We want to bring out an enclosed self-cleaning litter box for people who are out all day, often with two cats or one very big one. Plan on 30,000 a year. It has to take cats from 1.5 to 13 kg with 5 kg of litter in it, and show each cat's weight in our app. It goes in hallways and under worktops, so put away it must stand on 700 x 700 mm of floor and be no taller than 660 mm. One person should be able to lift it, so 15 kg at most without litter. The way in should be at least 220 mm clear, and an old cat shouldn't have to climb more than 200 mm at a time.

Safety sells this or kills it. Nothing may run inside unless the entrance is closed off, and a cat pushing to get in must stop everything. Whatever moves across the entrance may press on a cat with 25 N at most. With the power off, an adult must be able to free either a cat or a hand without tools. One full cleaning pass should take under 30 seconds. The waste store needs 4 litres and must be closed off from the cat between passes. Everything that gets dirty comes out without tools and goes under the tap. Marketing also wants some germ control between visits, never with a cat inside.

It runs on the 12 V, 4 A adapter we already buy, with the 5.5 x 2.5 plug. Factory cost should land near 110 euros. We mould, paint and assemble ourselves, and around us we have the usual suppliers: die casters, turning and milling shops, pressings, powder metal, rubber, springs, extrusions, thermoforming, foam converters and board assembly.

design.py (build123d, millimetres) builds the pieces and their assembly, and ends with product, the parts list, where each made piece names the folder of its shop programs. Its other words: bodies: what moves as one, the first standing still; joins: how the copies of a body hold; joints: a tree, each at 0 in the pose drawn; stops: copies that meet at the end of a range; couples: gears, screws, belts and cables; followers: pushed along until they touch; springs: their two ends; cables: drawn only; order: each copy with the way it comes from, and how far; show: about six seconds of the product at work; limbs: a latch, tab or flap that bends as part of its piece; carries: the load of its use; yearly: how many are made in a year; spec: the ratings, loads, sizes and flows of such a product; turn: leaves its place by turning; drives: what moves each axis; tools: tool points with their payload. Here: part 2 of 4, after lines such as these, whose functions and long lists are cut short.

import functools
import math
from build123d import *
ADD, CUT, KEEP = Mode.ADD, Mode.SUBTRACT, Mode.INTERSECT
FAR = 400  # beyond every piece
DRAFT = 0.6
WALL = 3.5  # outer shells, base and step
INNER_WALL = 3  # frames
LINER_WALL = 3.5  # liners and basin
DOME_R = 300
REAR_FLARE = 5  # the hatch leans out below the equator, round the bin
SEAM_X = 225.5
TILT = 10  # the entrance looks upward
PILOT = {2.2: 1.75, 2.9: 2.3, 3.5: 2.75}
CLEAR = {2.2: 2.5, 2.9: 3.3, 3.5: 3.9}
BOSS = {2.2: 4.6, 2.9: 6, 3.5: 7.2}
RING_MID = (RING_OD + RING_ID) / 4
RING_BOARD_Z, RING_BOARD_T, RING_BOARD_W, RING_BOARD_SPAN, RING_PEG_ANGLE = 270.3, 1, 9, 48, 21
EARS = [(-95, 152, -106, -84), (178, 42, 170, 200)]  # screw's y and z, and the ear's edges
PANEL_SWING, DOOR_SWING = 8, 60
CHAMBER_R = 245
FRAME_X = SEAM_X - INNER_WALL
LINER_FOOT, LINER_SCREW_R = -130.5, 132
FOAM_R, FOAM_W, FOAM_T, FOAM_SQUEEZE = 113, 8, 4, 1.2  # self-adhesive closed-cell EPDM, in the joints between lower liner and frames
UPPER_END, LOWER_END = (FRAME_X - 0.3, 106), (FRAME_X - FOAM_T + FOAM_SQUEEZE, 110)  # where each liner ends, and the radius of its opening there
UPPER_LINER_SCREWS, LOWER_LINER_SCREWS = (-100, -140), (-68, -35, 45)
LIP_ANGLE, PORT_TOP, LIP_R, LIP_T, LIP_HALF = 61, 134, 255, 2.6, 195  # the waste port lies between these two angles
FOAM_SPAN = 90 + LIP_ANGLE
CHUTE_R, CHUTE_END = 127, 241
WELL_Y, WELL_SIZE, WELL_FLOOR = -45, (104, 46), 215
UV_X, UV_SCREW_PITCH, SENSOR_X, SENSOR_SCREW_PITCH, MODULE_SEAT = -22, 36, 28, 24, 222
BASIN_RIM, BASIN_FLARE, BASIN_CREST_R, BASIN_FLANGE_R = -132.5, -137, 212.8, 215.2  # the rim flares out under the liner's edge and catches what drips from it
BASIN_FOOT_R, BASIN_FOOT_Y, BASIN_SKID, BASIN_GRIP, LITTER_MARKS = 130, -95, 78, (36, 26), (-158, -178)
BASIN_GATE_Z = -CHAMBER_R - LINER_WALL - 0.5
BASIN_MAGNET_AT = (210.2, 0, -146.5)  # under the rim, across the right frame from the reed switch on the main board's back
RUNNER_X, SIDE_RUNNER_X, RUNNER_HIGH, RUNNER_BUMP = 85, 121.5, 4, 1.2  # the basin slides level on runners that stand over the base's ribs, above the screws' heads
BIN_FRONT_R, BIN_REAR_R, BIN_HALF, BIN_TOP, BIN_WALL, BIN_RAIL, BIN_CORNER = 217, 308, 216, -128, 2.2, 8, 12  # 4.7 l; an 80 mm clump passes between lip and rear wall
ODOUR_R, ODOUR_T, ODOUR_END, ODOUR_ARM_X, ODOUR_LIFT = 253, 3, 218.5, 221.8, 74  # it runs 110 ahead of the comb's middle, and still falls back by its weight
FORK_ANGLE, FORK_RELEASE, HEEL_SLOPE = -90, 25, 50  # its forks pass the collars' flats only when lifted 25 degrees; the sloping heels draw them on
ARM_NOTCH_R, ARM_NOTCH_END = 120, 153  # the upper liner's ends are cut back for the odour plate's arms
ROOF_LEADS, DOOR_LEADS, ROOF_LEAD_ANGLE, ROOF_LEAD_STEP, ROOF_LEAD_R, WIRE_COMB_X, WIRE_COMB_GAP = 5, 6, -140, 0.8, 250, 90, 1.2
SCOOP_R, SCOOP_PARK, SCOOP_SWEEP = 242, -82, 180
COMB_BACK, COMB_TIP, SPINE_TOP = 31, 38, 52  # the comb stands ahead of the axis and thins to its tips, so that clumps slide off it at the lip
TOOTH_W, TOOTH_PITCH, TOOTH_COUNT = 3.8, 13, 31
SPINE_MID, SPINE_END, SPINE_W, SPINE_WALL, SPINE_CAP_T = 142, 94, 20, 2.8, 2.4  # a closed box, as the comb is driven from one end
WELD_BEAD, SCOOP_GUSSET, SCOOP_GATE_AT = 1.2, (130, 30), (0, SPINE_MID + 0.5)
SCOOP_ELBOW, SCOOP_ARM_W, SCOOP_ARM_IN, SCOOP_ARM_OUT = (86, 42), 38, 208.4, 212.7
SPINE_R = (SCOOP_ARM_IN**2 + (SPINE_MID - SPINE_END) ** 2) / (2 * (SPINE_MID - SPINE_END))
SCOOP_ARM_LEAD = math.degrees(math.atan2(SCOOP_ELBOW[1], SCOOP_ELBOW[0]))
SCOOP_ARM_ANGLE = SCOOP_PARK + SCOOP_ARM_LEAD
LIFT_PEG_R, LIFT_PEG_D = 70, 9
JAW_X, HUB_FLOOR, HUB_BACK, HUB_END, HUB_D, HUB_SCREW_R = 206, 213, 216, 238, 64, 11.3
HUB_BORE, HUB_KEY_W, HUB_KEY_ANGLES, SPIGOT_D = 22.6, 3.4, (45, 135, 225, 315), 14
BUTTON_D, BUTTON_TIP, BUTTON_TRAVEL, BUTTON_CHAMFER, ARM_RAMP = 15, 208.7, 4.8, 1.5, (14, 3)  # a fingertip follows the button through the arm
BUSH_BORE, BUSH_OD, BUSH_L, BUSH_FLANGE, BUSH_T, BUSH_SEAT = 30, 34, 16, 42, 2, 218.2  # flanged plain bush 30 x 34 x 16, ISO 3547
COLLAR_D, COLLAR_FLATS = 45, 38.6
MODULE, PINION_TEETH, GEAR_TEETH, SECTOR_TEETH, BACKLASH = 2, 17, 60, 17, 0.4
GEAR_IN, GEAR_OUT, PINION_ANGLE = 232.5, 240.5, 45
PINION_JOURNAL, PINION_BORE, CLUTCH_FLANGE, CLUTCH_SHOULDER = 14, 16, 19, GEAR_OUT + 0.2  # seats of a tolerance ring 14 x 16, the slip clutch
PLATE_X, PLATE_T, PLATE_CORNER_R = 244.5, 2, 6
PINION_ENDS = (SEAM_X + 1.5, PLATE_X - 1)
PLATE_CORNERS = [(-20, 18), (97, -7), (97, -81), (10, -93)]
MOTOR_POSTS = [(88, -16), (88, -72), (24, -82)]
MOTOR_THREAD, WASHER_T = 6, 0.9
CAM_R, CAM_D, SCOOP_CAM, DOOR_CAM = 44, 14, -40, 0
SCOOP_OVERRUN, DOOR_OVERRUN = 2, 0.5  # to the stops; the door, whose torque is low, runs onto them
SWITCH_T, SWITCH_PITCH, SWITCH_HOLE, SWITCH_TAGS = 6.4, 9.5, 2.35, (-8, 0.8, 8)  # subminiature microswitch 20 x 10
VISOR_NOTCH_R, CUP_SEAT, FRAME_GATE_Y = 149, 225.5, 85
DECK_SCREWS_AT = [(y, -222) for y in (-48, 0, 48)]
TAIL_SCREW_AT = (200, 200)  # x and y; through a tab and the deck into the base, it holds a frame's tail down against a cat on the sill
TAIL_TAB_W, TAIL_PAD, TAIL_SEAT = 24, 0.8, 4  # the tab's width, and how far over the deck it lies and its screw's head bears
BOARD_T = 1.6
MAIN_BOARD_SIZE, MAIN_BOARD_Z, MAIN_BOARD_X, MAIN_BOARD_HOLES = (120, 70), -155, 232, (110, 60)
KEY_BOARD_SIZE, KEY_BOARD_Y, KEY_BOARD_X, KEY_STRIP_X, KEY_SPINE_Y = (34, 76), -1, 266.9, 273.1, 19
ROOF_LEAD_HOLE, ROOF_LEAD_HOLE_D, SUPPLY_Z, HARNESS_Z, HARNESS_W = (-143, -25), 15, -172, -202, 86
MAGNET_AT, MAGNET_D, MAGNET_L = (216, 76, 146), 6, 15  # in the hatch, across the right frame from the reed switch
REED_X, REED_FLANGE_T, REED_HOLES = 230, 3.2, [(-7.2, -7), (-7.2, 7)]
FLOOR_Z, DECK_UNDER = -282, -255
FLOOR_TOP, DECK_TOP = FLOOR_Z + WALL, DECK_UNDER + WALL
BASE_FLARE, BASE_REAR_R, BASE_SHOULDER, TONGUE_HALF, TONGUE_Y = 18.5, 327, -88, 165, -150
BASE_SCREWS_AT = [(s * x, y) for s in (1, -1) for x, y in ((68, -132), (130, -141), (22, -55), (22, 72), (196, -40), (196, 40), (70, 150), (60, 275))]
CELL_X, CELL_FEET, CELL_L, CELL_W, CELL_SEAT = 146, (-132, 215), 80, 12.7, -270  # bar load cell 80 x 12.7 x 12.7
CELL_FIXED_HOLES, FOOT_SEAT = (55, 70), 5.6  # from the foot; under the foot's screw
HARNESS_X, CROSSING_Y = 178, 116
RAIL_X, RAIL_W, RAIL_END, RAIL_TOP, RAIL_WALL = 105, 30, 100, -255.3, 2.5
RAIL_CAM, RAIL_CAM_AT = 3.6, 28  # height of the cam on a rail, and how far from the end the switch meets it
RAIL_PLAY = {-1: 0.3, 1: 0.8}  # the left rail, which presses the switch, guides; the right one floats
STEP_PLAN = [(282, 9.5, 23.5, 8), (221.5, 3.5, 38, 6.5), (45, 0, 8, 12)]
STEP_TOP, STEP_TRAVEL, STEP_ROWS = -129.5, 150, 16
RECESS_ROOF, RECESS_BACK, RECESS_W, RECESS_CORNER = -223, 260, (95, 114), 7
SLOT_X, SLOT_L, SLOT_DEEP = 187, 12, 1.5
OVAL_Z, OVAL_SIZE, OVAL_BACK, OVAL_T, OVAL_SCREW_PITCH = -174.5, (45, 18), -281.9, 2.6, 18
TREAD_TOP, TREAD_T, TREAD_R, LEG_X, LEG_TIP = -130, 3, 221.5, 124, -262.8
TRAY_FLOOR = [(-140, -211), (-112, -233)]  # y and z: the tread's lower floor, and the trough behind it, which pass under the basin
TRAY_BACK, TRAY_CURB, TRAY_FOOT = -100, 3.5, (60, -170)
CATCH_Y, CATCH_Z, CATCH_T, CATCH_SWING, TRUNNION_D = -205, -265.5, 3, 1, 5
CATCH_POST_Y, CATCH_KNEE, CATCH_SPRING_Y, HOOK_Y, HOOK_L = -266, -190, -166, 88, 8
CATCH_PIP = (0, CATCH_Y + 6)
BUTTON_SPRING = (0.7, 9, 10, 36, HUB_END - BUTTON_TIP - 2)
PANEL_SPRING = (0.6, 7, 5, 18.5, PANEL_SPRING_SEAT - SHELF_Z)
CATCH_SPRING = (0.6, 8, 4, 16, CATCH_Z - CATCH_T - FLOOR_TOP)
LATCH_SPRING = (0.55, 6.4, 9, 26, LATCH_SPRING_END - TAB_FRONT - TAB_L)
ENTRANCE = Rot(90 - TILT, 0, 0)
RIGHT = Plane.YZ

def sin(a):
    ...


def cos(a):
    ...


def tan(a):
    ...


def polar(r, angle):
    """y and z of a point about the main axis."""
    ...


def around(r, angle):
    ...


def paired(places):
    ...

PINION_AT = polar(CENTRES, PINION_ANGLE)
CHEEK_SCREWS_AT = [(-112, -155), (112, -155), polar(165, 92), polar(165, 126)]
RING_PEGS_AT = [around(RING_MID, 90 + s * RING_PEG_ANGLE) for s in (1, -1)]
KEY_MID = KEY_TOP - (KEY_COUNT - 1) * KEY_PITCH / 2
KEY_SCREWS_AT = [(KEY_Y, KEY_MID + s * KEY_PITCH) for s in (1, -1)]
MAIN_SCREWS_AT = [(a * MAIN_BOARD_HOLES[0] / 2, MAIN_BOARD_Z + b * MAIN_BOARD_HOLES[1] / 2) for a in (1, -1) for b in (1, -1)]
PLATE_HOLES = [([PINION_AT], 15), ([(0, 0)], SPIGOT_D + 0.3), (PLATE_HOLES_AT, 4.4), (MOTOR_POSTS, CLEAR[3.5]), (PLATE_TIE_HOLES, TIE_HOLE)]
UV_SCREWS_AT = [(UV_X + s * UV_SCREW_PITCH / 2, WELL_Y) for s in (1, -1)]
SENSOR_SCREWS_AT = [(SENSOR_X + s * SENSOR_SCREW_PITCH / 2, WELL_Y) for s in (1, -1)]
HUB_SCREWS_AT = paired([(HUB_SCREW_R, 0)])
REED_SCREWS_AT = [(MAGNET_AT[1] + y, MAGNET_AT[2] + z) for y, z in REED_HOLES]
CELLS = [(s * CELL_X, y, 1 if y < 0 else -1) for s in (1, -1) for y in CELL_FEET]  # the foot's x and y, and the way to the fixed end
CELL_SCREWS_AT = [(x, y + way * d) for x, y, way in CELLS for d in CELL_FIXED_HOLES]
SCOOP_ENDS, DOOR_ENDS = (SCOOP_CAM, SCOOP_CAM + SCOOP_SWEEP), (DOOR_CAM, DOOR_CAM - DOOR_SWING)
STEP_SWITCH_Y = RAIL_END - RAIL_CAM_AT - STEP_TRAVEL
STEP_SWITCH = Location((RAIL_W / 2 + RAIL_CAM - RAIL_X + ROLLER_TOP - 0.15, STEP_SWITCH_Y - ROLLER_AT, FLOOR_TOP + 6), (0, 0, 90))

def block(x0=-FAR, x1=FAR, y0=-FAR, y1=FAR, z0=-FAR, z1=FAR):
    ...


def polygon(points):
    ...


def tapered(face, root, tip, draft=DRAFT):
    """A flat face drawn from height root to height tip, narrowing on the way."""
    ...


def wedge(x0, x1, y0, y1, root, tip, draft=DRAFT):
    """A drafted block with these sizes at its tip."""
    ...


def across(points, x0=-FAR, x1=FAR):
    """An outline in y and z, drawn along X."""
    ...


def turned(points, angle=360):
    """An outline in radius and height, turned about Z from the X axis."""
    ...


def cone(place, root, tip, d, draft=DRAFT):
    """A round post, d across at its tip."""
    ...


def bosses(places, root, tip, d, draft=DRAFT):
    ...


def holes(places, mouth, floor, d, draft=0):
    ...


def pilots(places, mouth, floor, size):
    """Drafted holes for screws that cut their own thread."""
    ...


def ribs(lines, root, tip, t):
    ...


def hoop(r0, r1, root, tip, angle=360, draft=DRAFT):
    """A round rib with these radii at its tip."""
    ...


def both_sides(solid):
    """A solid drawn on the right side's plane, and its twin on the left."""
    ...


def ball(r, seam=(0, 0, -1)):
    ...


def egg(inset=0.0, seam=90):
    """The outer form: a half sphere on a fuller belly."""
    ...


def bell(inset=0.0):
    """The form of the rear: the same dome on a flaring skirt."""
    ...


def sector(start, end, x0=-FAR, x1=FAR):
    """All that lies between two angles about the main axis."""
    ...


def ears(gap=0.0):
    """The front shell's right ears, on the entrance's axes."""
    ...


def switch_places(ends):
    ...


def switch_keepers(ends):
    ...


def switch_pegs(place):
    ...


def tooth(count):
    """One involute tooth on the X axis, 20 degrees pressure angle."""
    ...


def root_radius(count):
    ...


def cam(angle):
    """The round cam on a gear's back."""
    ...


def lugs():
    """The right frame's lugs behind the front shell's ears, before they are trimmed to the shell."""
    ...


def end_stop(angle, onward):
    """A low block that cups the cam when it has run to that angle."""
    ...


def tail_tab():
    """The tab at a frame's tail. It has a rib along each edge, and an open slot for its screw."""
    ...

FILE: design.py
def frame_body(ends, overrun):
    """What both frames have, on the right side's plane; ends are the cam's two end positions."""
    onto = RIGHT.location.inverse()
    room = WALL + 0.4
    with BuildPart() as frame:
        add(block(z0=FRAME_X, z1=SEAM_X, y0=DECK_TOP))
        add(lugs())
        add([onto * ENTRANCE * RIGHT.location * cone((y, z), FRAME_X - 1, FRAME_X - 11, BOSS[3.5]) for y, z, *_ in EARS])
        with BuildPart(mode=KEEP):
            add(onto * (egg(room) & block(x0=FRAME_X - 20, y1=0)))
            add(onto * (bell(room) & block(x0=FRAME_X - 20, y0=0)))
            add(onto * (egg() & block(x0=FRAME_X - 20, y1=0, z1=STEP_TOP)))
        add(onto * sector(-90 - TILT - DOOR_SWING - 9, -90 - TILT + 9) - cone((0, 0), 0, FAR, 2 * VISOR_NOTCH_R, 0), mode=CUT)  # the visor's way
        add([onto * ENTRANCE * ear for ear in ears(0.6)], mode=CUT)
        add([onto * ENTRANCE * RIGHT.location * cone((y, z), SEAM_X, FRAME_X - 12, PILOT[3.5] - 0.12) for y, z, *_ in EARS], mode=CUT)
        add(cone((0, 0), FRAME_X, BUSH_SEAT, COLLAR_D) & Rot(0, 0, FORK_ANGLE + FORK_RELEASE - 90) * wedge(-50, 50, -COLLAR_FLATS / 2, COLLAR_FLATS / 2, FRAME_X, BUSH_SEAT))
        holes([(0, 0)], BUSH_SEAT, SEAM_X, BUSH_OD - 0.08)  # seat of the bush, whose flange is trapped between this collar and the hub
        bosses(MOTOR_POSTS, SEAM_X, PLATE_X, BOSS[3.5])
        pilots(MOTOR_POSTS, PLATE_X, SEAM_X, 3.5)
        bosses([PINION_AT], SEAM_X, GEAR_IN - 0.3, PINION_JOURNAL + 4.6)
        holes([PINION_AT], GEAR_IN, SEAM_X, PINION_JOURNAL + 0.25, DRAFT)  # the pinion's inner bearing
        bosses([p for place in switch_places(ends) for p in switch_pegs(place)], SEAM_X, SEAM_X + SWITCH_T - 0.4, SWITCH_HOLE - 0.25)
        bosses(switch_keepers(ends), SEAM_X, SEAM_X + SWITCH_T, BOSS[2.9])
        pilots(switch_keepers(ends), SEAM_X + SWITCH_T, SEAM_X - 1, 2.9)  # blind, as the frame is the chamber's wall here
        add([end_stop(min(ends) - overrun, -1), end_stop(max(ends) + overrun, 1)])
        ribs([(polar(96, a), polar(182, a)) for a in (80, 116, 160)] + [((y, -118), (y, -205)) for y in (-70, 68)], SEAM_X, SEAM_X + 6, 1.8)
        bosses(CHEEK_SCREWS_AT, SEAM_X, CUP_SEAT + INNER_WALL, 13)
        holes(CHEEK_SCREWS_AT, FRAME_X, CUP_SEAT + 0.3, 8, 1)
        holes(CHEEK_SCREWS_AT + [polar(LINER_SCREW_R, a) for a in UPPER_LINER_SCREWS + LOWER_LINER_SCREWS], FRAME_X, SEAM_X + 4, CLEAR[3.5])
        bosses(DECK_SCREWS_AT, SEAM_X, SEAM_X + 7.5, BOSS[3.5])
        pilots(DECK_SCREWS_AT, FRAME_X, SEAM_X + 8, 3.5)
        add(tail_tab())
        holes([ROOF_LEAD_HOLE], FRAME_X, SEAM_X, ROOF_LEAD_HOLE_D)  # outside the liner; it passes the leads with their plugs
    return frame.part


def make_right_frame():
    with BuildPart() as frame:
        add(frame_body(SCOOP_ENDS, SCOOP_OVERRUN))
        bosses(MAIN_SCREWS_AT, SEAM_X, MAIN_BOARD_X, BOSS[2.9])
        pilots(MAIN_SCREWS_AT, MAIN_BOARD_X, FRAME_X, 2.9)
        bosses(REED_SCREWS_AT, SEAM_X, REED_X, BOSS[2.9])
        pilots(REED_SCREWS_AT, REED_X, FRAME_X, 2.9)
        with BuildSketch(Plane.XY.offset(FRAME_X)), Locations((0, HARNESS_Z)):
            SlotOverall(HARNESS_W, 8)
        extrude(amount=INNER_WALL, mode=CUT)
        ribs([((s * (HARNESS_W / 2 + 6), HARNESS_Z + 6), (-s * 0.3, HARNESS_Z + 16)) for s in (1, -1)], FRAME_X, FRAME_X - 2.4, 1.8)  # leads drips past the slot
    return frame.part


def make_left_frame():
    with BuildPart() as frame:
        add(frame_body(DOOR_ENDS, DOOR_OVERRUN).mirror(Plane.YZ))
    return frame.part


def make_motor_plate():
    with BuildPart() as plate:
        with BuildSketch() as blank:
            add(polygon(PLATE_CORNERS[::-1]))
            fillet(blank.vertices(), PLATE_CORNER_R)
            for places, d in PLATE_HOLES:
                with Locations(*places):
                    Circle(d / 2, mode=CUT)
        extrude(amount=PLATE_T)
    return plate.part


def pinion_outline():
    with BuildSketch(mode=Mode.PRIVATE) as outline:
        Circle(root_radius(PINION_TEETH))
        with PolarLocations(0, PINION_TEETH):
            add(tooth(PINION_TEETH))
    return outline.sketch


def shaft_bore():
    with BuildSketch(mode=Mode.PRIVATE) as bore:
        Circle(4.05)  # slips onto the gear motor's 8 mm shaft, 7 across its flat; the flat's end and the frame's bearing trap it
        with Locations((7.05, 0)):
            Rectangle(8, 8, mode=CUT)
    return bore.sketch


def make_clutch_hub():
    with BuildPart() as hub:
        bosses([(0, 0)], *PINION_ENDS, PINION_JOURNAL, 0)
        bosses([(0, 0)], CLUTCH_SHOULDER, PINION_ENDS[1], CLUTCH_FLANGE, 0)
        with BuildSketch(Plane.XY.offset(SEAM_X)):
            add(shaft_bore())
        extrude(amount=PLATE_X - SEAM_X, mode=CUT)
    return hub.part


def make_pinion():  # pressed over the slip ring, between the hub's flange and the frame's bearing
    with BuildPart() as pinion:
        with BuildSketch(Plane.XY.offset(GEAR_IN)):
            add(pinion_outline())
            Circle(PINION_BORE / 2, mode=CUT)
        extrude(amount=CLUTCH_SHOULDER - GEAR_IN)
    return pinion.part


def hub_keys(play=0.0):
    half = HUB_KEY_W / 2 + play
    return [Rot(0, 0, a) * wedge(HUB_BORE / 2 - 10 * play, BUSH_BORE / 2 + 1, -half, half, HUB_END, GEAR_IN + 0.3 - 3 * play) for a in HUB_KEY_ANGLES]


def hub_socket():
    """The socket for a hub's end with its four keys, and the pin that guides the button's spring and stops the button."""
    bosses([(0, 0)], HUB_END, GEAR_IN, BUSH_BORE + 5)
    holes([(0, 0)], GEAR_IN, HUB_END, BUSH_BORE - 0.3, DRAFT)
    add(hub_keys())
    bosses([(0, 0)], HUB_END, BUTTON_TIP + 2 + BUTTON_TRAVEL, 3.8)
    holes(HUB_SCREWS_AT, HUB_END, GEAR_OUT, CLEAR[2.9])


def make_scoop_gear():
    root = root_radius(GEAR_TEETH)
    with BuildPart() as gear:
        with BuildSketch(Plane.XY.offset(GEAR_IN)):
            Circle(root)
            with PolarLocations(0, GEAR_TEETH):
                add(tooth(GEAR_TEETH))
        extrude(amount=GEAR_OUT - GEAR_IN)
        holes([(0, 0)], GEAR_IN, HUB_END, 2 * root - 6, 1)
        lead = SCOOP_CAM - SCOOP_ARM_ANGLE
        ribs([(around(17, lead + a), around(root - 2, lead + a)) for a in range(30, 360, 60)], HUB_END, GEAR_IN + 0.5, 1.8)
        hub_socket()
        cam(lead)
        add(hoop(SPIGOT_D / 2 - 2.4, SPIGOT_D / 2, GEAR_OUT, PLATE_X + PLATE_T))  # runs in the motor plate, which keeps the gears in mesh
        bosses([(0, 0)], GEAR_OUT, PLATE_X + PLATE_T, 3)  # for the gate
    return gear.part


def make_idle_cap():
    with BuildPart() as cap:
        add(turned([(0, HUB_END), (17, HUB_END), (17, GEAR_IN), (22, GEAR_IN), (22, GEAR_IN + 2.5), (18, GEAR_IN + 2.5), (17.9, GEAR_OUT), (0, GEAR_OUT)]))
        hub_socket()
    return cap.part


def make_scoop_hub():
    groove = SCOOP_ARM_W / 2 + 0.2
    with BuildPart() as hub:
        bosses([(0, 0)], HUB_BACK, JAW_X, HUB_D, 1)
        add(wedge(-HUB_D, HUB_D, -groove, groove, JAW_X - 1, HUB_FLOOR, 1), mode=CUT)  # takes the scoop's arm
        with BuildSketch(Plane.XY.offset(HUB_BACK)):
            Circle(HUB_D / 2 - 2.4)
            Rectangle(HUB_D, 2 * groove + 5.4, mode=CUT)
        extrude(amount=JAW_X + 2.5 - HUB_BACK, taper=1, mode=CUT)
        bosses([(0, 0)], HUB_BACK, HUB_END, BUSH_BORE - 0.54, 0.55)  # journal
        holes([(0, 0)], HUB_END, HUB_BACK, HUB_BORE, DRAFT)
        add(hub_keys(0.1), mode=CUT)
        bosses(HUB_SCREWS_AT, HUB_BACK, HUB_END, BOSS[2.9])
        pilots(HUB_SCREWS_AT, HUB_END, HUB_BACK, 2.9)
        holes([(0, 0)], HUB_FLOOR, HUB_BACK, BUTTON_D + 0.3)
    return hub.part


def make_scoop_button():
    with BuildPart() as button:
        bosses([(0, 0)], HUB_BACK, BUTTON_TIP, BUTTON_D - 0.14)
        chamfer(button.edges().group_by(Axis.Z)[0], BUTTON_CHAMFER)
        with BuildSketch(Plane.XY.offset(HUB_BACK)):
            SlotOverall(BUTTON_D + 4, BUTTON_D + 0.1, rotation=90)  # a flange that passes between the hub's bosses
        extrude(amount=1.8)
        holes([(0, 0)], HUB_BACK + 2, BUTTON_TIP + 2, BUTTON_SPRING[1] + 0.6, DRAFT)
    return button.part


def scoop_side(s, out=FAR):
    """All beyond the inner face of one of the scoop's arms."""
    line = [(SCOOP_ARM_IN + abs(z - COMB_BACK) * tan(DRAFT), z) for z in (-100, COMB_BACK, 160)] + [(out, 160), (out, -100)]
    return Solid.extrude(polygon([(s * x, -FAR, z) for x, z in line]), (0, 2 * FAR, 0))


def spine_band(inset, root, tip, half):
    """A band of the spine's bow, set in from both its faces and cut off at that distance from the middle."""
    band = hoop(SPINE_R - SPINE_W + inset, SPINE_R - inset, root, tip, 70).rotate(Axis.Z, 55)
    return (Pos(0, SPINE_MID - SPINE_R) * band) & wedge(-half, half, 0, FAR, root, tip)


def make_scoop():
    root, half = SCOOP_ELBOW[0], TOOTH_W / 2 - (SPINE_TOP - COMB_BACK) * tan(1.2)
    with BuildPart() as scoop:
        add([wedge(x - half, x + half, root, SCOOP_R + 5, COMB_BACK, SPINE_TOP, 1.2) for x in (TOOTH_PITCH * (k - TOOTH_COUNT // 2) for k in range(TOOTH_COUNT))])
        add(across([(root - 5, SPINE_TOP), (SCOOP_R + 6, COMB_TIP - 0.5), (SCOOP_R + 6, FAR), (root - 5, FAR)]), mode=CUT)
        holes([(0, SPINE_MID - SPINE_R)], 0, SPINE_TOP, 2 * SPINE_R - SPINE_WALL)
        add(spine_band(0, COMB_BACK, SPINE_TOP, SCOOP_ARM_IN + 1))
        bosses([SCOOP_GATE_AT], COMB_BACK, SPINE_TOP, 4)  # for the gate
        for s in (1, -1):  # gussets between spine and arms
            corners = [(SCOOP_ARM_IN + 1, SCOOP_GUSSET[1]), (SCOOP_ARM_IN + 1, SPINE_END - 10), (SCOOP_GUSSET[0], SPINE_MID - 34)]
            add(tapered(polygon([(s * x, y) for x, y in corners]), COMB_BACK, COMB_BACK + SPINE_WALL - 0.4, 2))
        add(spine_band(SPINE_WALL + 0.2, SPINE_TOP, COMB_BACK + SPINE_WALL, SCOOP_ARM_IN - 0.1), mode=CUT)
        add(ball(SCOOP_R), mode=KEEP)
        for s in (1, -1):
            with BuildPart():
                with BuildSketch(RIGHT):
                    Circle(HUB_D / 2)
                    Rectangle(HUB_D + 2, SCOOP_ARM_W, rotation=SCOOP_ARM_LEAD, mode=KEEP)  # fills the whole length of the hub's jaws
                    SlotCenterPoint((SCOOP_ELBOW[0] / 2, SCOOP_ELBOW[1] / 2), SCOOP_ELBOW, SCOOP_ARM_W)
                    Circle(BUTTON_D / 2 + 0.3, mode=CUT)
                    with Locations((0, SPINE_TOP)):
                        Rectangle(FAR, FAR, align=(Align.CENTER, Align.MIN), mode=CUT)  # the cap lies on it
                extrude(amount=s * FAR)
                add(scoop_side(s, SCOOP_ARM_OUT), mode=KEEP)
        end, (long, deep) = -HUB_D / 2, ARM_RAMP
        ramp = polygon([(end - 1, -BUTTON_D / 2 - 0.5, z) for z in (SCOOP_ARM_OUT, SCOOP_ARM_OUT - deep)] + [(end + long, -BUTTON_D / 2 - 0.5, SCOOP_ARM_OUT)])
        add(both_sides(Solid.extrude(ramp, (0, BUTTON_D + 1, 0)).rotate(Axis.Z, SCOOP_ARM_LEAD)), mode=CUT)  # pushes the button aside as the arm slides in
        peg = around(LIFT_PEG_R, SCOOP_ARM_LEAD)  # lifts the odour plate
        add(both_sides(cone(peg, SCOOP_ARM_OUT, ODOUR_ARM_X - 0.3, LIFT_PEG_D)))
        add(both_sides(cone(peg, ODOUR_ARM_X, SCOOP_ARM_OUT, LIFT_PEG_D - 4.5)), mode=CUT)
    return scoop.part


def make_spine_cap():  # hot-plate welded on its bead, which is drawn before 0.6 of it melts down
    under, end = SPINE_TOP + WELD_BEAD, SCOOP_ARM_OUT - 0.3
    with BuildPart() as cap:
        add(spine_band(0, under, under + SPINE_CAP_T, end))
        add(spine_band(0.4, under, SPINE_TOP, end - 0.6))  # the bead stands on the spine's walls and on both arms
        add(spine_band(SPINE_WALL + 0.1, SPINE_TOP, SPINE_TOP - 1, SCOOP_ARM_IN - 0.1))  # a lip locates it, and hides the flash
        add(spine_band(SPINE_WALL + 1.3, SPINE_TOP - 1, under, SCOOP_ARM_IN - 1.3), mode=CUT)
    return cap.part


# Chamber

def liner_shell(seam, end, opening):
    with BuildPart(mode=Mode.PRIVATE) as shell:
        add(ball(CHAMBER_R + LINER_WALL, seam) - ball(CHAMBER_R, seam))
        add(block(-end, end), mode=KEEP)
        add(RIGHT.location * cone((0, 0), -FAR, FAR, 2 * opening, 0), mode=CUT)
    return shell.part


def liner_bosses(angles, seam):
    places = [polar(LINER_SCREW_R, a) for a in angles]
    add([b - ball(CHAMBER_R + LINER_WALL / 2, seam) for p in places for b in both_sides(cone(p, 200, FRAME_X, BOSS[3.5]))])
    add([h for p in places for h in both_sides(cone(p, FRAME_X, FRAME_X - 11.5, PILOT[3.5] - 0.12))], mode=CUT)


def liner_ends(seam, end):
    """The room outside a liner's right end, where its bosses stand."""
    drum = RIGHT.location * cone((0, 0), 150, FAR, 2 * LINER_SCREW_R + 28, 0).rotate(Axis.Z, 90 * seam[2])
    return [(drum & block(x1=end)) - ball(CHAMBER_R + LINER_WALL / 2, seam), drum & block(x0=end)]


def entrance_arch():
    """The upper liner's part of the entrance."""
    mid = CHUTE_END * sin(TILT) - 4
    arch = [Edge.make_three_point_arc((CHUTE_R * cos(2), 0, mid + CHUTE_R * sin(2)), (0, 0, mid + CHUTE_R), (-CHUTE_R * cos(2), 0, mid + CHUTE_R * sin(2)))]
    corners = [arch[0] @ 1, (-CHUTE_R - 2, 0, -20), (CHUTE_R + 2, 0, -20), arch[0] @ 0]
    return Solid.extrude(Pos(0, -130) * Face(Wire(arch + [Edge.make_line(a, b) for a, b in zip(corners, corners[1:])])), (0, -FAR, 0))


def arm_notches():
    return sector(90, ARM_NOTCH_END) & RIGHT.location * cone((0, 0), -FAR, FAR, 2 * ARM_NOTCH_R, 0)


def on_sphere(r, x, angle):
    return x, *polar(math.sqrt(r**2 - x**2), angle)

def make_upper_liner():
    down = (0, 0, -1)
    with BuildPart() as liner:
        with BuildSketch(Plane.XY.offset(CHAMBER_R + 5)), Locations((0, WELL_Y)):
            RectangleRounded(WELL_SIZE[0] + 6, WELL_SIZE[1] + 6, 12)
        extrude(amount=WELL_FLOOR - LINER_WALL - CHAMBER_R - 5, taper=2)
        add(ball(CHAMBER_R + LINER_WALL / 2), mode=KEEP)
        add(liner_shell(down, *UPPER_END) & block(z0=0))
        add([sector(60, PORT_TOP), entrance_arch(), arm_notches()], mode=CUT)
        with BuildSketch(Plane.XY.offset(CHAMBER_R + 5)), Locations((0, WELL_Y)):
            RectangleRounded(*WELL_SIZE, 9)
        extrude(amount=WELL_FLOOR - CHAMBER_R - 5, taper=2, mode=CUT)  # well for the UV lamp and the presence sensor
        bosses(UV_SCREWS_AT + SENSOR_SCREWS_AT, WELL_FLOOR, MODULE_SEAT, BOSS[2.9])
        pilots(UV_SCREWS_AT + SENSOR_SCREWS_AT, MODULE_SEAT, WELL_FLOOR - 1.6, 2.9)
        holes([(UV_X, WELL_Y)], WELL_FLOOR, WELL_FLOOR - LINER_WALL, 24.4)
        holes([(SENSOR_X, WELL_Y)], WELL_FLOOR, WELL_FLOOR - LINER_WALL, 13.4)
        liner_bosses(UPPER_LINER_SCREWS, down)
        for x, k in [(WIRE_COMB_X, k) for k in range(-DOOR_LEADS, ROOF_LEADS + 1)] + [(-WIRE_COMB_X, k) for k in range(-DOOR_LEADS, 1)]:  # combs that pinch the leads
            a, b = (on_sphere(ROOF_LEAD_R, x + d, ROOF_LEAD_ANGLE - ROOF_LEAD_STEP * (k - 0.5)) for d in (-2, 2))
            ribs([(a[:2], b[:2])], a[2] - 4.8, a[2] + 1, a[2] * math.radians(ROOF_LEAD_STEP) - WIRE_COMB_GAP)
    return liner.part


def chute(r, end):
    return ENTRANCE * cone((0, 0), 150, end, 2 * r, 0).rotate(Axis.Z, 90)


def waste_port():
    """All above the lower liner's lip."""
    y, z = polar(LIP_R, LIP_ANGLE)
    return across([(0, 0), (y, z), (FAR, z), (FAR, FAR), (0, FAR)])


def make_lower_liner():
    up, mid, (y, z) = (0, 0, 1), CHAMBER_R + LINER_WALL / 2, polar(LIP_R, LIP_ANGLE)
    with BuildPart() as liner:
        add(Rot(LIP_ANGLE, 0, 0) * block(-LIP_HALF, LIP_HALF, -LIP_T, 0, z1=0) & ball(LIP_R, up))  # the lip over the bin, on which the odour plate rests
        add(block(-4, 4, y - 2, y, z - 2.2, z))  # for the gate
        add(chute(CHUTE_R + LINER_WALL, CHUTE_END))
        add(ball(mid, up), mode=CUT)
        add(liner_shell(up, *LOWER_END))
        add(block(z0=LINER_FOOT, z1=0), mode=KEEP)
        add([waste_port(), chute(CHUTE_R, FAR)], mode=CUT)
        liner_bosses(LOWER_LINER_SCREWS, up)
    return liner.part


def odour_side(s, out=FAR):
    """All beyond the inner face of one of the odour plate's arms."""
    line = [(ODOUR_END + (130 - y) * tan(0.55), y) for y in (-100, FAR)] + [(out, FAR), (out, -100)]
    return Solid.extrude(polygon([(s * x, y, -FAR) for x, y in line]), (0, 0, 2 * FAR))


def odour_edges():
    """What lies beyond the odour plate's lower and upper edges."""
    return [sector(-90, LIP_ANGLE), sector(PORT_TOP + 2, 270)]


def make_odour_plate():
    front, eye = (0, -1, 0), COLLAR_D / 2 + 0.35
    heel = SCOOP_ARM_ANGLE + SCOOP_SWEEP - ODOUR_LIFT  # where the scoop's pegs pick it up
    rim, off = math.sqrt((ODOUR_R + ODOUR_T) ** 2 - ODOUR_END**2), LIFT_PEG_D / 2 + 0.05
    ramp = lambda along: (LIFT_PEG_R - off * sin(HEEL_SLOPE) + along * cos(HEEL_SLOPE), off * cos(HEEL_SLOPE) + along * sin(HEEL_SLOPE))
    with BuildPart() as plate:
        add(ball(ODOUR_R + ODOUR_T, front) - ball(ODOUR_R, front))
        add(odour_edges(), mode=CUT)
        add([odour_side(1), odour_side(-1), RIGHT.location * cone((0, 0), -FAR, FAR, 2 * rim - 7, 0)], mode=CUT)
        for s in (1, -1):
            with BuildPart():
                with BuildSketch(RIGHT):
                    with Locations(Rot(0, 0, heel - 90)):
                        Polygon((0, ramp(-20)[1]), ramp(-20), ramp(28), (rim + 5, 29), (rim + 5, 50), (0, 33), align=None)
                    with Locations(Rot(0, 0, FORK_ANGLE - 90)):
                        Circle(eye + 13)
                        Circle(eye, mode=CUT)
                        Rectangle(40, COLLAR_FLATS + 0.7, align=(Align.MIN, Align.CENTER), mode=CUT)  # the fork's mouth
                    Circle(rim - 0.3, mode=KEEP)
                extrude(amount=s * FAR)
                add(odour_side(s, ODOUR_ARM_X), mode=KEEP)
    return plate.part


def make_basin():
    out, under, foot = CHAMBER_R + LINER_WALL, BASIN_RIM - 3, DECK_TOP + RUNNER_HIGH
    radius = lambda sphere, z: math.sqrt(sphere**2 - z**2)
    with BuildPart() as basin:
        with BuildSketch(Plane.XZ):
            with BuildLine():
                bowl = RadiusArc((0, -CHAMBER_R), (radius(CHAMBER_R, BASIN_FLARE), BASIN_FLARE), -CHAMBER_R)
                hem = [(BASIN_FLANGE_R, BASIN_RIM), (BASIN_FLANGE_R - 0.2, under - 8), (BASIN_FLANGE_R - 2.4, under - 8), (BASIN_FLANGE_R - 2.6, under - 0.5)]
                rim = Polyline(bowl @ 1, (BASIN_CREST_R, BASIN_RIM), *hem, (radius(out, BASIN_FLARE - 2.5), BASIN_FLARE - 2.5))
                pip = (2.2, -radius(out, 2.2))  # for the gate
                RadiusArc(rim @ 1, pip, out)
                Polyline(pip, (2.1, BASIN_GATE_Z), (0, BASIN_GATE_Z), (0, -CHAMBER_R))
            make_face()
        revolve()
        with BuildPart():  # the foot, flat in front, where the step's tread passes
            add(cone((0, 0), -200, foot, 2 * BASIN_FOOT_R) & wedge(-FAR, FAR, BASIN_FOOT_Y, FAR, -200, foot))
            add(cone((0, 0), foot, -200, 2 * (BASIN_FOOT_R - 2.7)) & wedge(-FAR, FAR, BASIN_FOOT_Y + 2.7, FAR, foot, -200), mode=CUT)
            ribs([((x, -BASIN_SKID), (x, BASIN_SKID)) for x in (RUNNER_X, -RUNNER_X)], -200, foot, 2.4)  # skids, which lie on the deck's runners
            add(ball(CHAMBER_R + LINER_WALL / 2, (0, 0, 1)), mode=CUT)
        post, low = [BASIN_MAGNET_AT[:2]], BASIN_MAGNET_AT[2] - MAGNET_L / 2
        bosses(post, under - 0.4, low - 2.5, MAGNET_D + 2.6)
        holes(post, low - 2.5, low + MAGNET_L, MAGNET_D - 0.08)  # once the magnet is pressed in, the post's end is melted shut over it
        span, deep = BASIN_GRIP
        add(hoop(BASIN_FLANGE_R - 2.3, BASIN_FLANGE_R - 0.5, under - 7, BASIN_RIM - deep, span).rotate(Axis.Z, -90 - span / 2))  # the grip
        for z in LITTER_MARKS:  # most and least litter
            r = radius(CHAMBER_R, z)
            add([turned([(r - 1, z), (r + 1.2, z), (r + 1.2, z - 1.5), (r - 1.1, z - 1.5)], 16).rotate(Axis.Z, a - 8) for a in (45, 135)])
    return basin.part


def make_foam_strip():
    with BuildPart() as foam:
        add(turned([(FOAM_R - FOAM_W / 2, 0), (FOAM_R + FOAM_W / 2, 0), (FOAM_R + FOAM_W / 2, FOAM_T), (FOAM_R - FOAM_W / 2, FOAM_T)], FOAM_SPAN).rotate(Axis.Z, -FOAM_SPAN / 2))
    return foam.part


def bin_outline(z, inset):
    with BuildSketch(Plane.XY.offset(z), mode=Mode.PRIVATE) as outline:
        Circle(BIN_REAR_R - inset)
        Circle(BIN_FRONT_R + inset, mode=CUT)
        Rectangle(2 * (BIN_HALF - inset), FAR, align=(Align.CENTER, Align.MIN), mode=KEEP)
        fillet(outline.vertices(), BIN_CORNER - inset)
    return outline.sketch


def make_waste_bin():
    floor = DECK_TOP + BIN_RAIL
    lean = (BIN_TOP - floor) * tan(1)
    with BuildPart() as waste:
        loft([bin_outline(floor, lean), bin_outline(BIN_TOP, 0)], ruled=True)
        loft([bin_outline(floor + BIN_WALL, lean + BIN_WALL), bin_outline(BIN_TOP, BIN_WALL)], ruled=True, mode=CUT)
    return waste.part


# Base and deck

def base_outline(z, flare, inset):
    """The base's plan at height z: its flaring walls are set in by flare, its steep ones by inset."""
    side, front, rear = SEAM_X - flare, SEAM_X + 1 - flare, BASE_REAR_R - flare
    on = lambda r, y: (math.sqrt(r**2 - y**2), y)
    half = [(TONGUE_HALF - inset, TONGUE_Y + inset), (TONGUE_HALF - inset, BASE_SHOULDER + inset), on(front, BASE_SHOULDER + inset), on(front, -55), (side, -math.sqrt(front**2 - side**2)), (side, math.sqrt(rear**2 - side**2))]
    edges = [Edge.make_line(half[0], (-half[0][0], half[0][1])), Edge.make_three_point_arc(half[5], (0, rear), (-side, half[5][1]))]
    for s in (1, -1):
        p = [(s * x, y) for x, y in half]
        edges += [Edge.make_line(p[0], p[1]), Edge.make_line(p[1], p[2]), Edge.make_three_point_arc(*p[2:5]), Edge.make_line(p[4], p[5])]
    return Pos(0, 0, z) * Face(Wire(edges))


def rail_mouths():
    return [wedge(*sorted((s * (RAIL_X - RAIL_W / 2 - RAIL_CAM - play), s * (RAIL_X + RAIL_W / 2 + play))), TONGUE_Y - 5, TONGUE_Y + 8, DECK_UNDER, FLOOR_TOP, 1) for s, play in RAIL_PLAY.items()]


def make_base():
    low = FLOOR_TOP + 12
    inner, outer = ({s: s * (RAIL_X + out * (face + 1 + play)) for s, play in RAIL_PLAY.items()} for out, face in ((-1, RAIL_W / 2 + RAIL_CAM), (1, RAIL_W / 2)))
    slant = WALL * math.hypot(1, BASE_FLARE / (DECK_UNDER - FLOOR_Z))
    with BuildPart() as base:
        loft([base_outline(FLOOR_Z, BASE_FLARE, 0.4), base_outline(DECK_UNDER, 0, 0)], ruled=True)
        loft([base_outline(FLOOR_TOP, BASE_FLARE * (DECK_UNDER - FLOOR_TOP) / (DECK_UNDER - FLOOR_Z) + slant, WALL + 0.3), base_outline(DECK_UNDER, slant, WALL)], ruled=True, mode=CUT)
        start, end = TONGUE_Y + 2, RAIL_END + 4
        runs = [(x, start, end) for x in (inner[1], outer[1], outer[-1], 40, -40)] + [(inner[-1], start, STEP_SWITCH_Y - 26), (inner[-1], STEP_SWITCH_Y + 14, end)]  # tunnels for the step's rails
        runs += [(s * x, CROSSING_Y + 14, y) for s in (1, -1) for x, y in ((30, 300), (100, 285), (125, 272), (166, 250))] + [(s * 166, a, b) for s in (1, -1) for a, b in ((BASE_SHOULDER + 2, -46), (36, CROSSING_Y + 15))]
        ribs([((x, a), (x, b)) for x, a, b in runs], FLOOR_TOP, DECK_UNDER, 2)
        cross = [(inner[-1], inner[1], y) for y in (-110, -10, 45, 100)] + [(outer[s], s * x, y) for s in (1, -1) for x, y in ((190, -44), (204, 10), (204, 70))] + [(-204, 204, CROSSING_Y + 14), (-125, 125, 190), (-166, 166, 245)]
        ribs([((a, y), (b, y)) for a, b, y in cross] + [((s * 166, -47), (s * 166, 37)) for s in (1, -1)], FLOOR_TOP, low, 1.9)  # low, so that the leads pass over them
        add(rail_mouths(), mode=CUT)
        pads = [(x, y + way * sum(CELL_FIXED_HOLES) / 2) for x, y, way in CELLS]
        add([wedge(x - 9.5, x + 9.5, y - 17, y + 17, FLOOR_TOP, CELL_SEAT, 5) for x, y in pads])
        for x, y in pads:  # braces take each cell's moment to the long ribs
            s = 1 if x > 0 else -1
            ribs([((a, y + d), (b, y + d)) for d in (-13, 13) for a, b in ((outer[s] if y < 0 else s * 125, x - s * 8), (x + s * 8, s * 166))], FLOOR_TOP, low, 2.4)
        add([wedge(x - 6.2, x + 6.2, y - 13.7, y + 13.7, FLOOR_Z, CELL_SEAT - WALL, 5) for x, y in pads], mode=CUT)
        holes(CELL_SCREWS_AT, FLOOR_Z, CELL_SEAT, 4.5)
        holes([(x, y) for x, y, _ in CELLS], FLOOR_Z, FLOOR_TOP, 26, 2)
        bosses(BASE_SCREWS_AT + paired([TAIL_SCREW_AT]), FLOOR_TOP, DECK_UNDER, BOSS[3.5])
        pilots(BASE_SCREWS_AT + paired([TAIL_SCREW_AT]), DECK_UNDER, FLOOR_TOP, 3.5)
        seat = STEP_SWITCH.position.Z
        bosses(switch_pegs(STEP_SWITCH), FLOOR_TOP, seat, BOSS[2.2])
        pilots(switch_pegs(STEP_SWITCH), seat, FLOOR_TOP - 1.3, 2.2)
    return base.part


def make_deck():
    top, half = DECK_SCREWS_AT[0][1] + 10, DECK_SCREWS_AT[-1][0] + 12
    hem = DOME_R / cos(REAR_FLARE) - DECK_TOP * tan(REAR_FLARE)
    with BuildPart() as deck:
        extrude(base_outline(DECK_UNDER, 0, 0), amount=WALL, dir=(0, 0, 1), taper=1)
        add(hoop(hem + 0.5, BASE_REAR_R - 0.6, DECK_TOP, DECK_TOP + BIN_RAIL, 86).rotate(Axis.Z, 47))  # curb that holds the hatch's foot
        for s in (1, -1):  # walls that the frames are screwed to
            add(wedge(*sorted((s * (FRAME_X - 2.9), s * SEAM_X)), -half, half, DECK_UNDER, top) & block(-FRAME_X, FRAME_X))
            slope = [(FRAME_X - 36, DECK_TOP - 1), (FRAME_X - 1, DECK_TOP - 1), (FRAME_X - 1, top - 2), (FRAME_X - 36, DECK_TOP + 1)]
            gusset = Solid.extrude(polygon([(s * x, -FAR, z) for x, z in slope]), (0, 2 * FAR, 0))
            add([gusset & wedge(-SEAM_X, SEAM_X, y - 0.8, y + 0.8, DECK_UNDER, top) for y in (4 - half, -24, 24, half - 4)])
        add(deck_pins(FRAME_X), mode=CUT)
        seat, guide = DECK_TOP + RUNNER_HIGH, BASIN_FOOT_R + 1.7
        add([hoop(guide - 1.1, guide + 1.1, DECK_TOP, seat + 2.8, span).rotate(Axis.Z, start) for start, span in ((0, 30), (55, 70), (150, 30))])  # the basin's foot stops here
        ribs([((s * guide, 1), (s * (guide + 9), -125)) for s in (1, -1)], DECK_TOP, seat + 2.8, 2.4)  # and is led in by these
        behind = math.sqrt((BASIN_FOOT_R - 2.7) ** 2 - (RUNNER_X + 1.2) ** 2)
        bumps = [p for y in (BASIN_FOOT_Y, behind) for p in ((y - 12, seat), (y - 4, seat + RUNNER_BUMP), (y - 2, seat + RUNNER_BUMP), (y - 0.4, seat))]  # keep the foot home until it is pulled over them
        for x, nose, top_line in ((RUNNER_X, TONGUE_Y + 2, bumps), (SIDE_RUNNER_X, BASIN_FOOT_Y + 15, [])):
            runner = across([(nose, DECK_TOP), (nose + 12, seat), *top_line, (FAR, seat), (FAR, DECK_TOP)])
            add([runner & wedge(s * x - 1.2, s * x + 1.2, -FAR, math.sqrt(guide**2 - x**2) + 1.5, DECK_TOP, seat + 2) for s in (1, -1)])
        with BuildSketch(Plane.XY.offset(DECK_TOP)), Locations((HARNESS_X, 0)):  # a curb keeps spills out of the leads' slot
            SlotOverall(HARNESS_W + 4.8, 13.8, rotation=90)
        extrude(amount=10, taper=1)
        ribs([((s * x, math.sqrt(BIN_FRONT_R**2 - x**2) + 0.5), (s * x, math.sqrt(BIN_REAR_R**2 - x**2))) for s in (1, -1) for x in (35, 105, 165)], DECK_TOP, DECK_TOP + BIN_RAIL, 2)  # the bin's rails
        add(hoop(BIN_FRONT_R - 0.8, BIN_FRONT_R + 1.4, DECK_TOP, DECK_TOP + 12, 96).rotate(Axis.Z, 42))
        ribs([((s * BIN_HALF, 150), (s * BIN_HALF, 180)) for s in (1, -1)], DECK_TOP, DECK_TOP + 12, 2)
        bosses([(x, y) for x, y, _ in CELLS], DECK_UNDER, CELL_SEAT + CELL_W + 1.5, 10)  # overload stops, which a cell meets at about its rated load
        holes([(x, y) for x, y, _ in CELLS], CELL_SEAT, DECK_UNDER, 6, DRAFT)
        holes(BASE_SCREWS_AT, DECK_UNDER, DECK_TOP, CLEAR[3.5])
        bosses(paired([TAIL_SCREW_AT]), DECK_TOP, DECK_TOP + TAIL_PAD, 9)  # pads for the frames' tabs
        holes(paired([TAIL_SCREW_AT]), DECK_TOP + TAIL_PAD, DECK_UNDER, CLEAR[3.5], DRAFT)
        add([block(x - 6, x + 6, y - 6, y + 6, DECK_TOP - 0.5) for x, y in paired([(SEAM_X, FRAME_GATE_Y)])], mode=CUT)  # clear the frames' gate marks
        with BuildSketch(Plane.XY.offset(DECK_UNDER)):
            with Locations(*paired([(RAIL_X, HOOK_Y), (RAIL_X, HOOK_Y - STEP_TRAVEL)])):
                Rectangle(6, HOOK_L + 1.4)  # the catch locks here, stowed and out
        extrude(amount=WALL, taper=1, mode=CUT)
        with BuildSketch(Plane.XY.offset(DECK_UNDER)), Locations((HARNESS_X, 0)):
            SlotOverall(HARNESS_W, 9.4, rotation=90)
        extrude(amount=WALL + 10, taper=1, mode=CUT)
    return deck.part


def deck_pins(reach):
    return [pin for p in DECK_SCREWS_AT for pin in both_sides(cone(p, reach, FRAME_X - 3.6, CLEAR[3.5], 0))]


# Step

def step_outline(z, front, half, corner, back=-70):
    x = half - corner
    y, k = -math.sqrt((front - corner) ** 2 - x**2), front / (front - corner)
    bend = (math.degrees(math.atan2(y, x))) / 2
    edges = [Edge.make_three_point_arc((-x * k, y * k), (0, -front), (x * k, y * k)), Edge.make_three_point_arc((x * k, y * k), (x + corner * cos(bend), y + corner * sin(bend)), (half, y))]
    edges += [Edge.make_line(a, b) for a, b in (((half, y), (half, back)), ((half, back), (-half, back)), ((-half, back), (-half, y)))]
    edges.append(Edge.make_three_point_arc((-half, y), (-x - corner * cos(bend), y + corner * sin(bend)), (-x * k, y * k)))
    return Pos(0, 0, z) * Wire(edges)


@functools.cache
def step_form(inset=0.0):
    """The step's outer form, or the form that lies inset within it."""
    high = STEP_TOP - FLOOR_Z
    rows = []
    for k in range(STEP_ROWS + 1):
        z = STEP_TOP + inset - high * k / STEP_ROWS
        t = (STEP_TOP - z) / high
        late = max(t, 0)
        size = [top - taper * t - tuck * late**power for top, taper, tuck, power in STEP_PLAN]
        slope = [(taper + tuck * power * late ** (power - 1)) / high for _, taper, tuck, power in STEP_PLAN]
        rows.append(step_outline(z, size[0] - inset * math.hypot(1, slope[0]), size[1] - inset * math.hypot(1, slope[1]), size[2] - inset, -70 + inset))
    return Solid.make_loft(rows)


def base_room(grow=0.0, top=RAIL_TOP):
    """The room that the step leaves for the base's front."""
    half, tongue, shoulder = TONGUE_HALF + 1 + grow, TONGUE_Y - 0.4 - grow, BASE_SHOULDER - 1.5 - grow
    return tapered(polygon([(-half, tongue), (half, tongue), (half, shoulder), (250, shoulder), (250, 0), (-250, 0), (-250, shoulder), (-half, shoulder)]), FLOOR_Z - 1, top)


def step_rear():
    """What lies behind the slanting rear edges of the step's sides."""
    return across([(BASE_SHOULDER - 3, RAIL_TOP), (FAR, RAIL_TOP), (FAR, 0), (BASE_SHOULDER - 35, 0)])


def grip_recess(grow=0.0):
    with BuildPart(mode=Mode.PRIVATE) as recess:
        for z, wide, back in ((RECESS_ROOF + grow, RECESS_W[0], RECESS_BACK + 0.8), (FLOOR_Z - 4, RECESS_W[1], RECESS_BACK - 0.4)):
            with BuildSketch(Plane.XY.offset(z)) as plan:
                with Locations((0, -back - 15)):
                    Rectangle(wide + 2 * grow, 70)
                Circle(back - grow, mode=CUT)
                fillet(plan.vertices(), RECESS_CORNER + 1 + grow)
        loft(ruled=True)
        fillet(recess.edges().group_by(Axis.Z)[-1], RECESS_CORNER + grow)
    return recess.part


def oval_hole(reach):
    with BuildPart(mode=Mode.PRIVATE) as hole:
        with BuildSketch(Plane.XZ.offset(reach)), Locations((0, OVAL_Z + 0.7)):
            SlotOverall(OVAL_SCREW_PITCH + 10 + (reach - 274) * 2 * tan(1), 10 + (reach - 274) * 2 * tan(1))
        extrude(amount=274 - reach, taper=1)
    return hole.part


def rail(s, inset=0.0):
    """A rail, or its channel; the cam at its nose presses a switch when the step is out."""
    half, start, end = RAIL_W / 2 - inset, TONGUE_Y - 2 - 2 * inset, RAIL_END - inset
    peak, flat = RAIL_END - RAIL_CAM_AT, 3 - inset / 4
    outline = [(-half, start), (half, start), (half, end - 4), (half - 3, end), (0.5 - half, end - inset / 8), (-half - RAIL_CAM, RAIL_END - 6 - inset / 4), (-half - RAIL_CAM, peak - flat), (-half, peak - flat - 6)]
    return tapered(polygon([(s * (RAIL_X + x), y) for x, y in outline]), RAIL_TOP, FLOOR_TOP + 0.1 + inset)


def top_slots():
    return [wedge(s * SLOT_X - SLOT_L / 2, s * SLOT_X + SLOT_L / 2, -240, -180, STEP_TOP + 1, STEP_TOP - SLOT_DEEP) for s in (1, -1)]


def make_step():
    with BuildPart() as step:
        add(step_form())
        with BuildPart(mode=CUT):
            add(step_form(WALL))
            add([grip_recess(WALL - 0.5), base_room(3)], mode=CUT)
            add([Rot(0, 0, a) * wedge(-0.9, 0.9, -DOME_R, -272.5, RECESS_ROOF - 20, TREAD_TOP - TREAD_T) for a in (-38, -17, 17, 38)], mode=CUT)  # ledges for the tread
        add([grip_recess(), base_room(), step_rear(), oval_hole(290)], mode=CUT)
        add(top_slots(), mode=CUT)
        add([rail(1), rail(-1)])
        add([rail(1, RAIL_WALL), rail(-1, RAIL_WALL)], mode=CUT)
        legs = paired([(LEG_X, CATCH_Y)])
        bosses(legs, FLOOR_TOP, LEG_TIP, 12)
        holes(legs, FLOOR_Z, LEG_TIP - 2.7, 7.4, DRAFT)
        holes(legs, FLOOR_Z, LEG_TIP, CLEAR[3.5])
        half = TRUNNION_D / 2 + 0.15
        for s in (1, -1):  # saddles of the catch, which the tread's legs close
            x0, x1 = sorted((s * (LEG_X - 11.5), s * (LEG_X - 9)))
            add(wedge(x0, x1, CATCH_Y - 6, CATCH_Y + 6, FLOOR_TOP, LEG_TIP))
            add(wedge(x0 - 1, x1 + 1, CATCH_Y - half, CATCH_Y + half, LEG_TIP, CATCH_Z - half), mode=CUT)
        bosses([(0, CATCH_SPRING_Y)], FLOOR_TOP, FLOOR_TOP + 4, 3.6)
        bosses(paired([(RAIL_X, HOOK_Y)]), FLOOR_TOP + 1, CATCH_Z - CATCH_T - (HOOK_Y + 2 - CATCH_Y) * sin(CATCH_SWING), 3)  # the catch's stops
    return step.part


def behind_tray():
    """What lies behind the tread's slanting rear edge, and over the trough's curb."""
    curb = TRAY_FLOOR[1][1] + TRAY_CURB
    return across([(TRAY_BACK, curb), (FAR, curb), (FAR, TREAD_TOP), (TRAY_BACK - 12, TREAD_TOP)])


def make_tread():  # a grid in front, and a lower floor that reaches under the entrance when the step is out
    under, (front, half, corner) = TREAD_TOP - TREAD_T, (size[0] for size in STEP_PLAN)
    legs, gap, (floor, trough) = paired([(LEG_X, CATCH_Y)]), WALL + 0.6, (z for _, z in TRAY_FLOOR)
    outside = [(-FAR, floor - TREAD_T), *((y - 1, z - TREAD_T) for y, z in TRAY_FLOOR), (TRAY_BACK - 0.2, trough - TREAD_T), (TRAY_BACK, trough + TRAY_CURB), (TRAY_BACK, 0), (-FAR, 0)]
    inside = [(-FAR, floor), *TRAY_FLOOR, (TRAY_BACK - 2.7, trough), (TRAY_BACK - 2.5, trough + TRAY_CURB), (0, trough + TRAY_CURB), (0, 0), (-FAR, 0)]
    with BuildPart() as tread:
        with BuildSketch(Plane.XY.offset(under)):
            add(Face(step_outline(0, front - gap, half - gap, corner - gap, TRAY_BACK)))
            with Locations(*[Rot(0, 0, a - 90) * Pos(247, 0) for a in range(-45, 46, 3) if not 26 < abs(a) < 37]):
                SlotOverall(34, 5.5, mode=CUT)  # litter falls through into the step
        extrude(amount=TREAD_T)
        add(cone((0, 0), under, trough - TREAD_T, 2 * TREAD_R + 2, 1) & across(outside))
        add(hoop(268, 269.8, under, under - 14, 87, 1).rotate(Axis.Z, -133.5))
        spokes = [(s * a, r) for s in (1, -1) for a, r in ((7.5, 269), (19.5, 269), (43.5, 270.5), (55.5, 250))]
        ribs([(around(TREAD_R + 1, a - 90), around(r, a - 90)) for a, r in spokes], under, under - 15, 1.8)
        ribs([((x, -math.sqrt(TREAD_R**2 - x**2)), (x, TRAY_FLOOR[1][0] - 2)) for x, _ in paired([TRAY_FOOT, (LEG_X, 0)])], floor - 1, trough - 1, 1.8)
        bosses(paired([TRAY_FOOT]), floor - 1, FLOOR_TOP, 14)  # stand on the step's floor
        holes(paired([TRAY_FOOT]), FLOOR_TOP, floor - TREAD_T, 9.6, DRAFT)
        add([cone((0, 0), TREAD_TOP, trough, 2 * TREAD_R - 3.6, 1) & across(inside), behind_tray()], mode=CUT)
        bosses(legs, under, LEG_TIP, 21.6, 1)
        holes(legs, TREAD_TOP, LEG_TIP + 2.5, 16.8, 1)
        bosses(legs, LEG_TIP + 2, LEG_TIP + 14, BOSS[3.5])
        pilots(legs, LEG_TIP, LEG_TIP + 12, 3.5)
    return tread.part


def under_catch_post():
    """The room under the catch's slanting post."""
    return across([(CATCH_Y - 10, CATCH_Z), (CATCH_POST_Y - 0.15, CATCH_KNEE), (-FAR, CATCH_KNEE), (-FAR, CATCH_Z)])


def make_step_catch():
    top, under = OVAL_Z + 5, CATCH_Z - CATCH_T
    with BuildPart() as catch:
        post = [(CATCH_Y - 10, CATCH_Z), (CATCH_Y - 6.3, CATCH_Z), (CATCH_POST_Y + 3.3, CATCH_KNEE + 0.5), (CATCH_POST_Y + 3.1, top), (CATCH_POST_Y + 0.05, top), (CATCH_POST_Y - 0.15, CATCH_KNEE)]
        add(across(post) & wedge(-15, 15, -DOME_R, 0, CATCH_Z, top + 1, 3))
        add(across([(CATCH_Y - 8, CATCH_Z), (CATCH_Y + 14, CATCH_Z), (CATCH_POST_Y + 2, top - 1), (CATCH_POST_Y + 2, CATCH_KNEE)]) & wedge(-0.7, 0.7, -DOME_R, 0, CATCH_Z, top))
        add([wedge(s * OVAL_SCREW_PITCH / 2 - 1.6, s * OVAL_SCREW_PITCH / 2 + 1.6, -DOME_R, CATCH_POST_Y + 8, top + 1, OVAL_Z - 1.6) for s in (1, -1)], mode=CUT)
        with BuildSketch(Plane.XY.offset(under)):
            with Locations((0, CATCH_Y + 3)):
                Rectangle(2 * RAIL_X + 8, 26)
            with Locations(*paired([(RAIL_X, CATCH_Y)])):
                Rectangle(8, HOOK_Y + HOOK_L / 2 + 1 - CATCH_Y, align=(Align.CENTER, Align.MIN))
            with Locations((0, (CATCH_Y + CATCH_SPRING_Y) / 2 + 5)):
                SlotCenterToCenter(CATCH_SPRING_Y - CATCH_Y - 10, 14, rotation=90)
        extrude(amount=CATCH_T)
        web = DECK_UNDER - 2
        ribs([((-RAIL_X, y), (RAIL_X, y)) for y in (CATCH_Y - 5, CATCH_Y + 14)] + [((0, CATCH_Y + 13), (0, CATCH_SPRING_Y + 3))], CATCH_Z, web, 2)
        zigzag = [(RAIL_X * k / 5, CATCH_Y + (14 if k % 2 == 0 else -5)) for k in range(-5, 6)]
        ribs(zip(zigzag, zigzag[1:]), CATCH_Z, web - 0.5, 1.5)  # against twisting
        ribs([((x, CATCH_Y - 8), (x, HOOK_Y)) for x in (RAIL_X, -RAIL_X)], CATCH_Z, web, 2.6)
        ribs([((x, HOOK_Y - 12), (x, HOOK_Y)) for x in (RAIL_X, -RAIL_X)], CATCH_Z, DECK_UNDER, 2.9)  # shoulders rest under the deck
        ribs([((x, HOOK_Y - HOOK_L / 2), (x, HOOK_Y + HOOK_L / 2)) for x in (RAIL_X, -RAIL_X)], CATCH_Z, DECK_TOP, 3.2)  # hooks
        add(both_sides(cone((CATCH_Y, CATCH_Z), RAIL_X + 4, LEG_X - 7, TRUNNION_D, 0)))
        add([wedge(*sorted((s * RAIL_X, s * (RAIL_X + 4))), CATCH_Y - 2.4, CATCH_Y + 2.4, CATCH_Z, CATCH_Z + 2.6) for s in (1, -1)])
        bosses([(0, CATCH_SPRING_Y), CATCH_PIP], under, under - 3, 3.6)  # for the spring, and for the gate
    return catch.part


def make_step_button():
    stem = CATCH_POST_Y - OVAL_BACK
    places = paired([(OVAL_SCREW_PITCH / 2, 0)])
    with BuildPart() as button:
        with BuildSketch():
            SlotOverall(*OVAL_SIZE)
        extrude(amount=OVAL_T)
        fillet(button.edges().group_by(Axis.Z)[-1], 1.2)
        bosses(places, 0, -stem, 5.8)
        ribs([places], 0, -stem + 1, 1.4)
        pilots(places, -stem, -0.5, 2.9)
    return button.part


# Boards and springs

def board(size, places):
    with BuildPart(mode=Mode.PRIVATE) as bare:
        with BuildSketch():
            RectangleRounded(*size, 3)
            with Locations(*places):
                Circle(1.6, mode=CUT)
        extrude(amount=BOARD_T)
    return bare.part


def make_main_board():
    return board(MAIN_BOARD_SIZE, [(y, z - MAIN_BOARD_Z) for y, z in MAIN_SCREWS_AT])


def make_key_board():
    return board(KEY_BOARD_SIZE, [(y - KEY_BOARD_Y, z - KEY_MID) for y, z in KEY_SCREWS_AT])


def make_ring_board():
    r0, r1 = RING_MID - RING_BOARD_W / 2, RING_MID + RING_BOARD_W / 2
    with BuildPart() as bare:
        add(turned([(r0, 0), (r1, 0), (r1, RING_BOARD_T), (r0, RING_BOARD_T)], RING_BOARD_SPAN).rotate(Axis.Z, 90 - RING_BOARD_SPAN / 2))
        holes(RING_PEGS_AT, 0, RING_BOARD_T, 2.2)
    return bare.part


def coil(wire, outer, coils, free, fitted):
    with BuildPart(mode=Mode.PRIVATE) as spring:
        with BuildSketch():
            Circle(outer / 2)
            Circle(outer / 2 - wire, mode=CUT)
        extrude(amount=fitted)
    return spring.part


def make_button_spring():
    return coil(*BUTTON_SPRING)


def make_panel_spring():
    return coil(*PANEL_SPRING)


def make_catch_spring():
    return coil(*CATCH_SPRING)


def make_latch_spring():
    return coil(*LATCH_SPRING)


# Bought parts

def make_tapping_screw(d, length):
    head, high = 0.95 * d, 0.83 * d
    with BuildPart() as screw:
        add(turned([(0, -length), (0.1 * d, -length), (d / 2, 0.8 * d - length), (d / 2, 0), (head, 0), (head, 0.58 * high), (0.65 * head, high), (0, high)]))
    return screw.part


def make_pan_screw(d, length):
    head, high = {4: (4, 3.1), 5: (4.75, 3.7)}[d]
    with BuildPart() as screw:
        add(turned([(0, -length), (0.39 * d, -length), (d / 2, 0.12 * d - length), (d / 2, 0), (head, 0), (head, 0.45 * high), (0.61 * head, high), (0, high)]))
    return screw.part


def make_motor_screw():
    with BuildPart() as screw:
        add(turned([(0, -8), (1.55, -8), (2, -7.5), (2, 0), (3.8, 0), (3.8, 0.35), (3.45, 0.9), (1.55, 2.2), (0, 2.2)]))
    return screw.part


def make_spring_washer():
    with BuildPart() as washer:
        add(hoop(2.3, 3.8, 0, WASHER_T, 355, 0))
    return washer.part
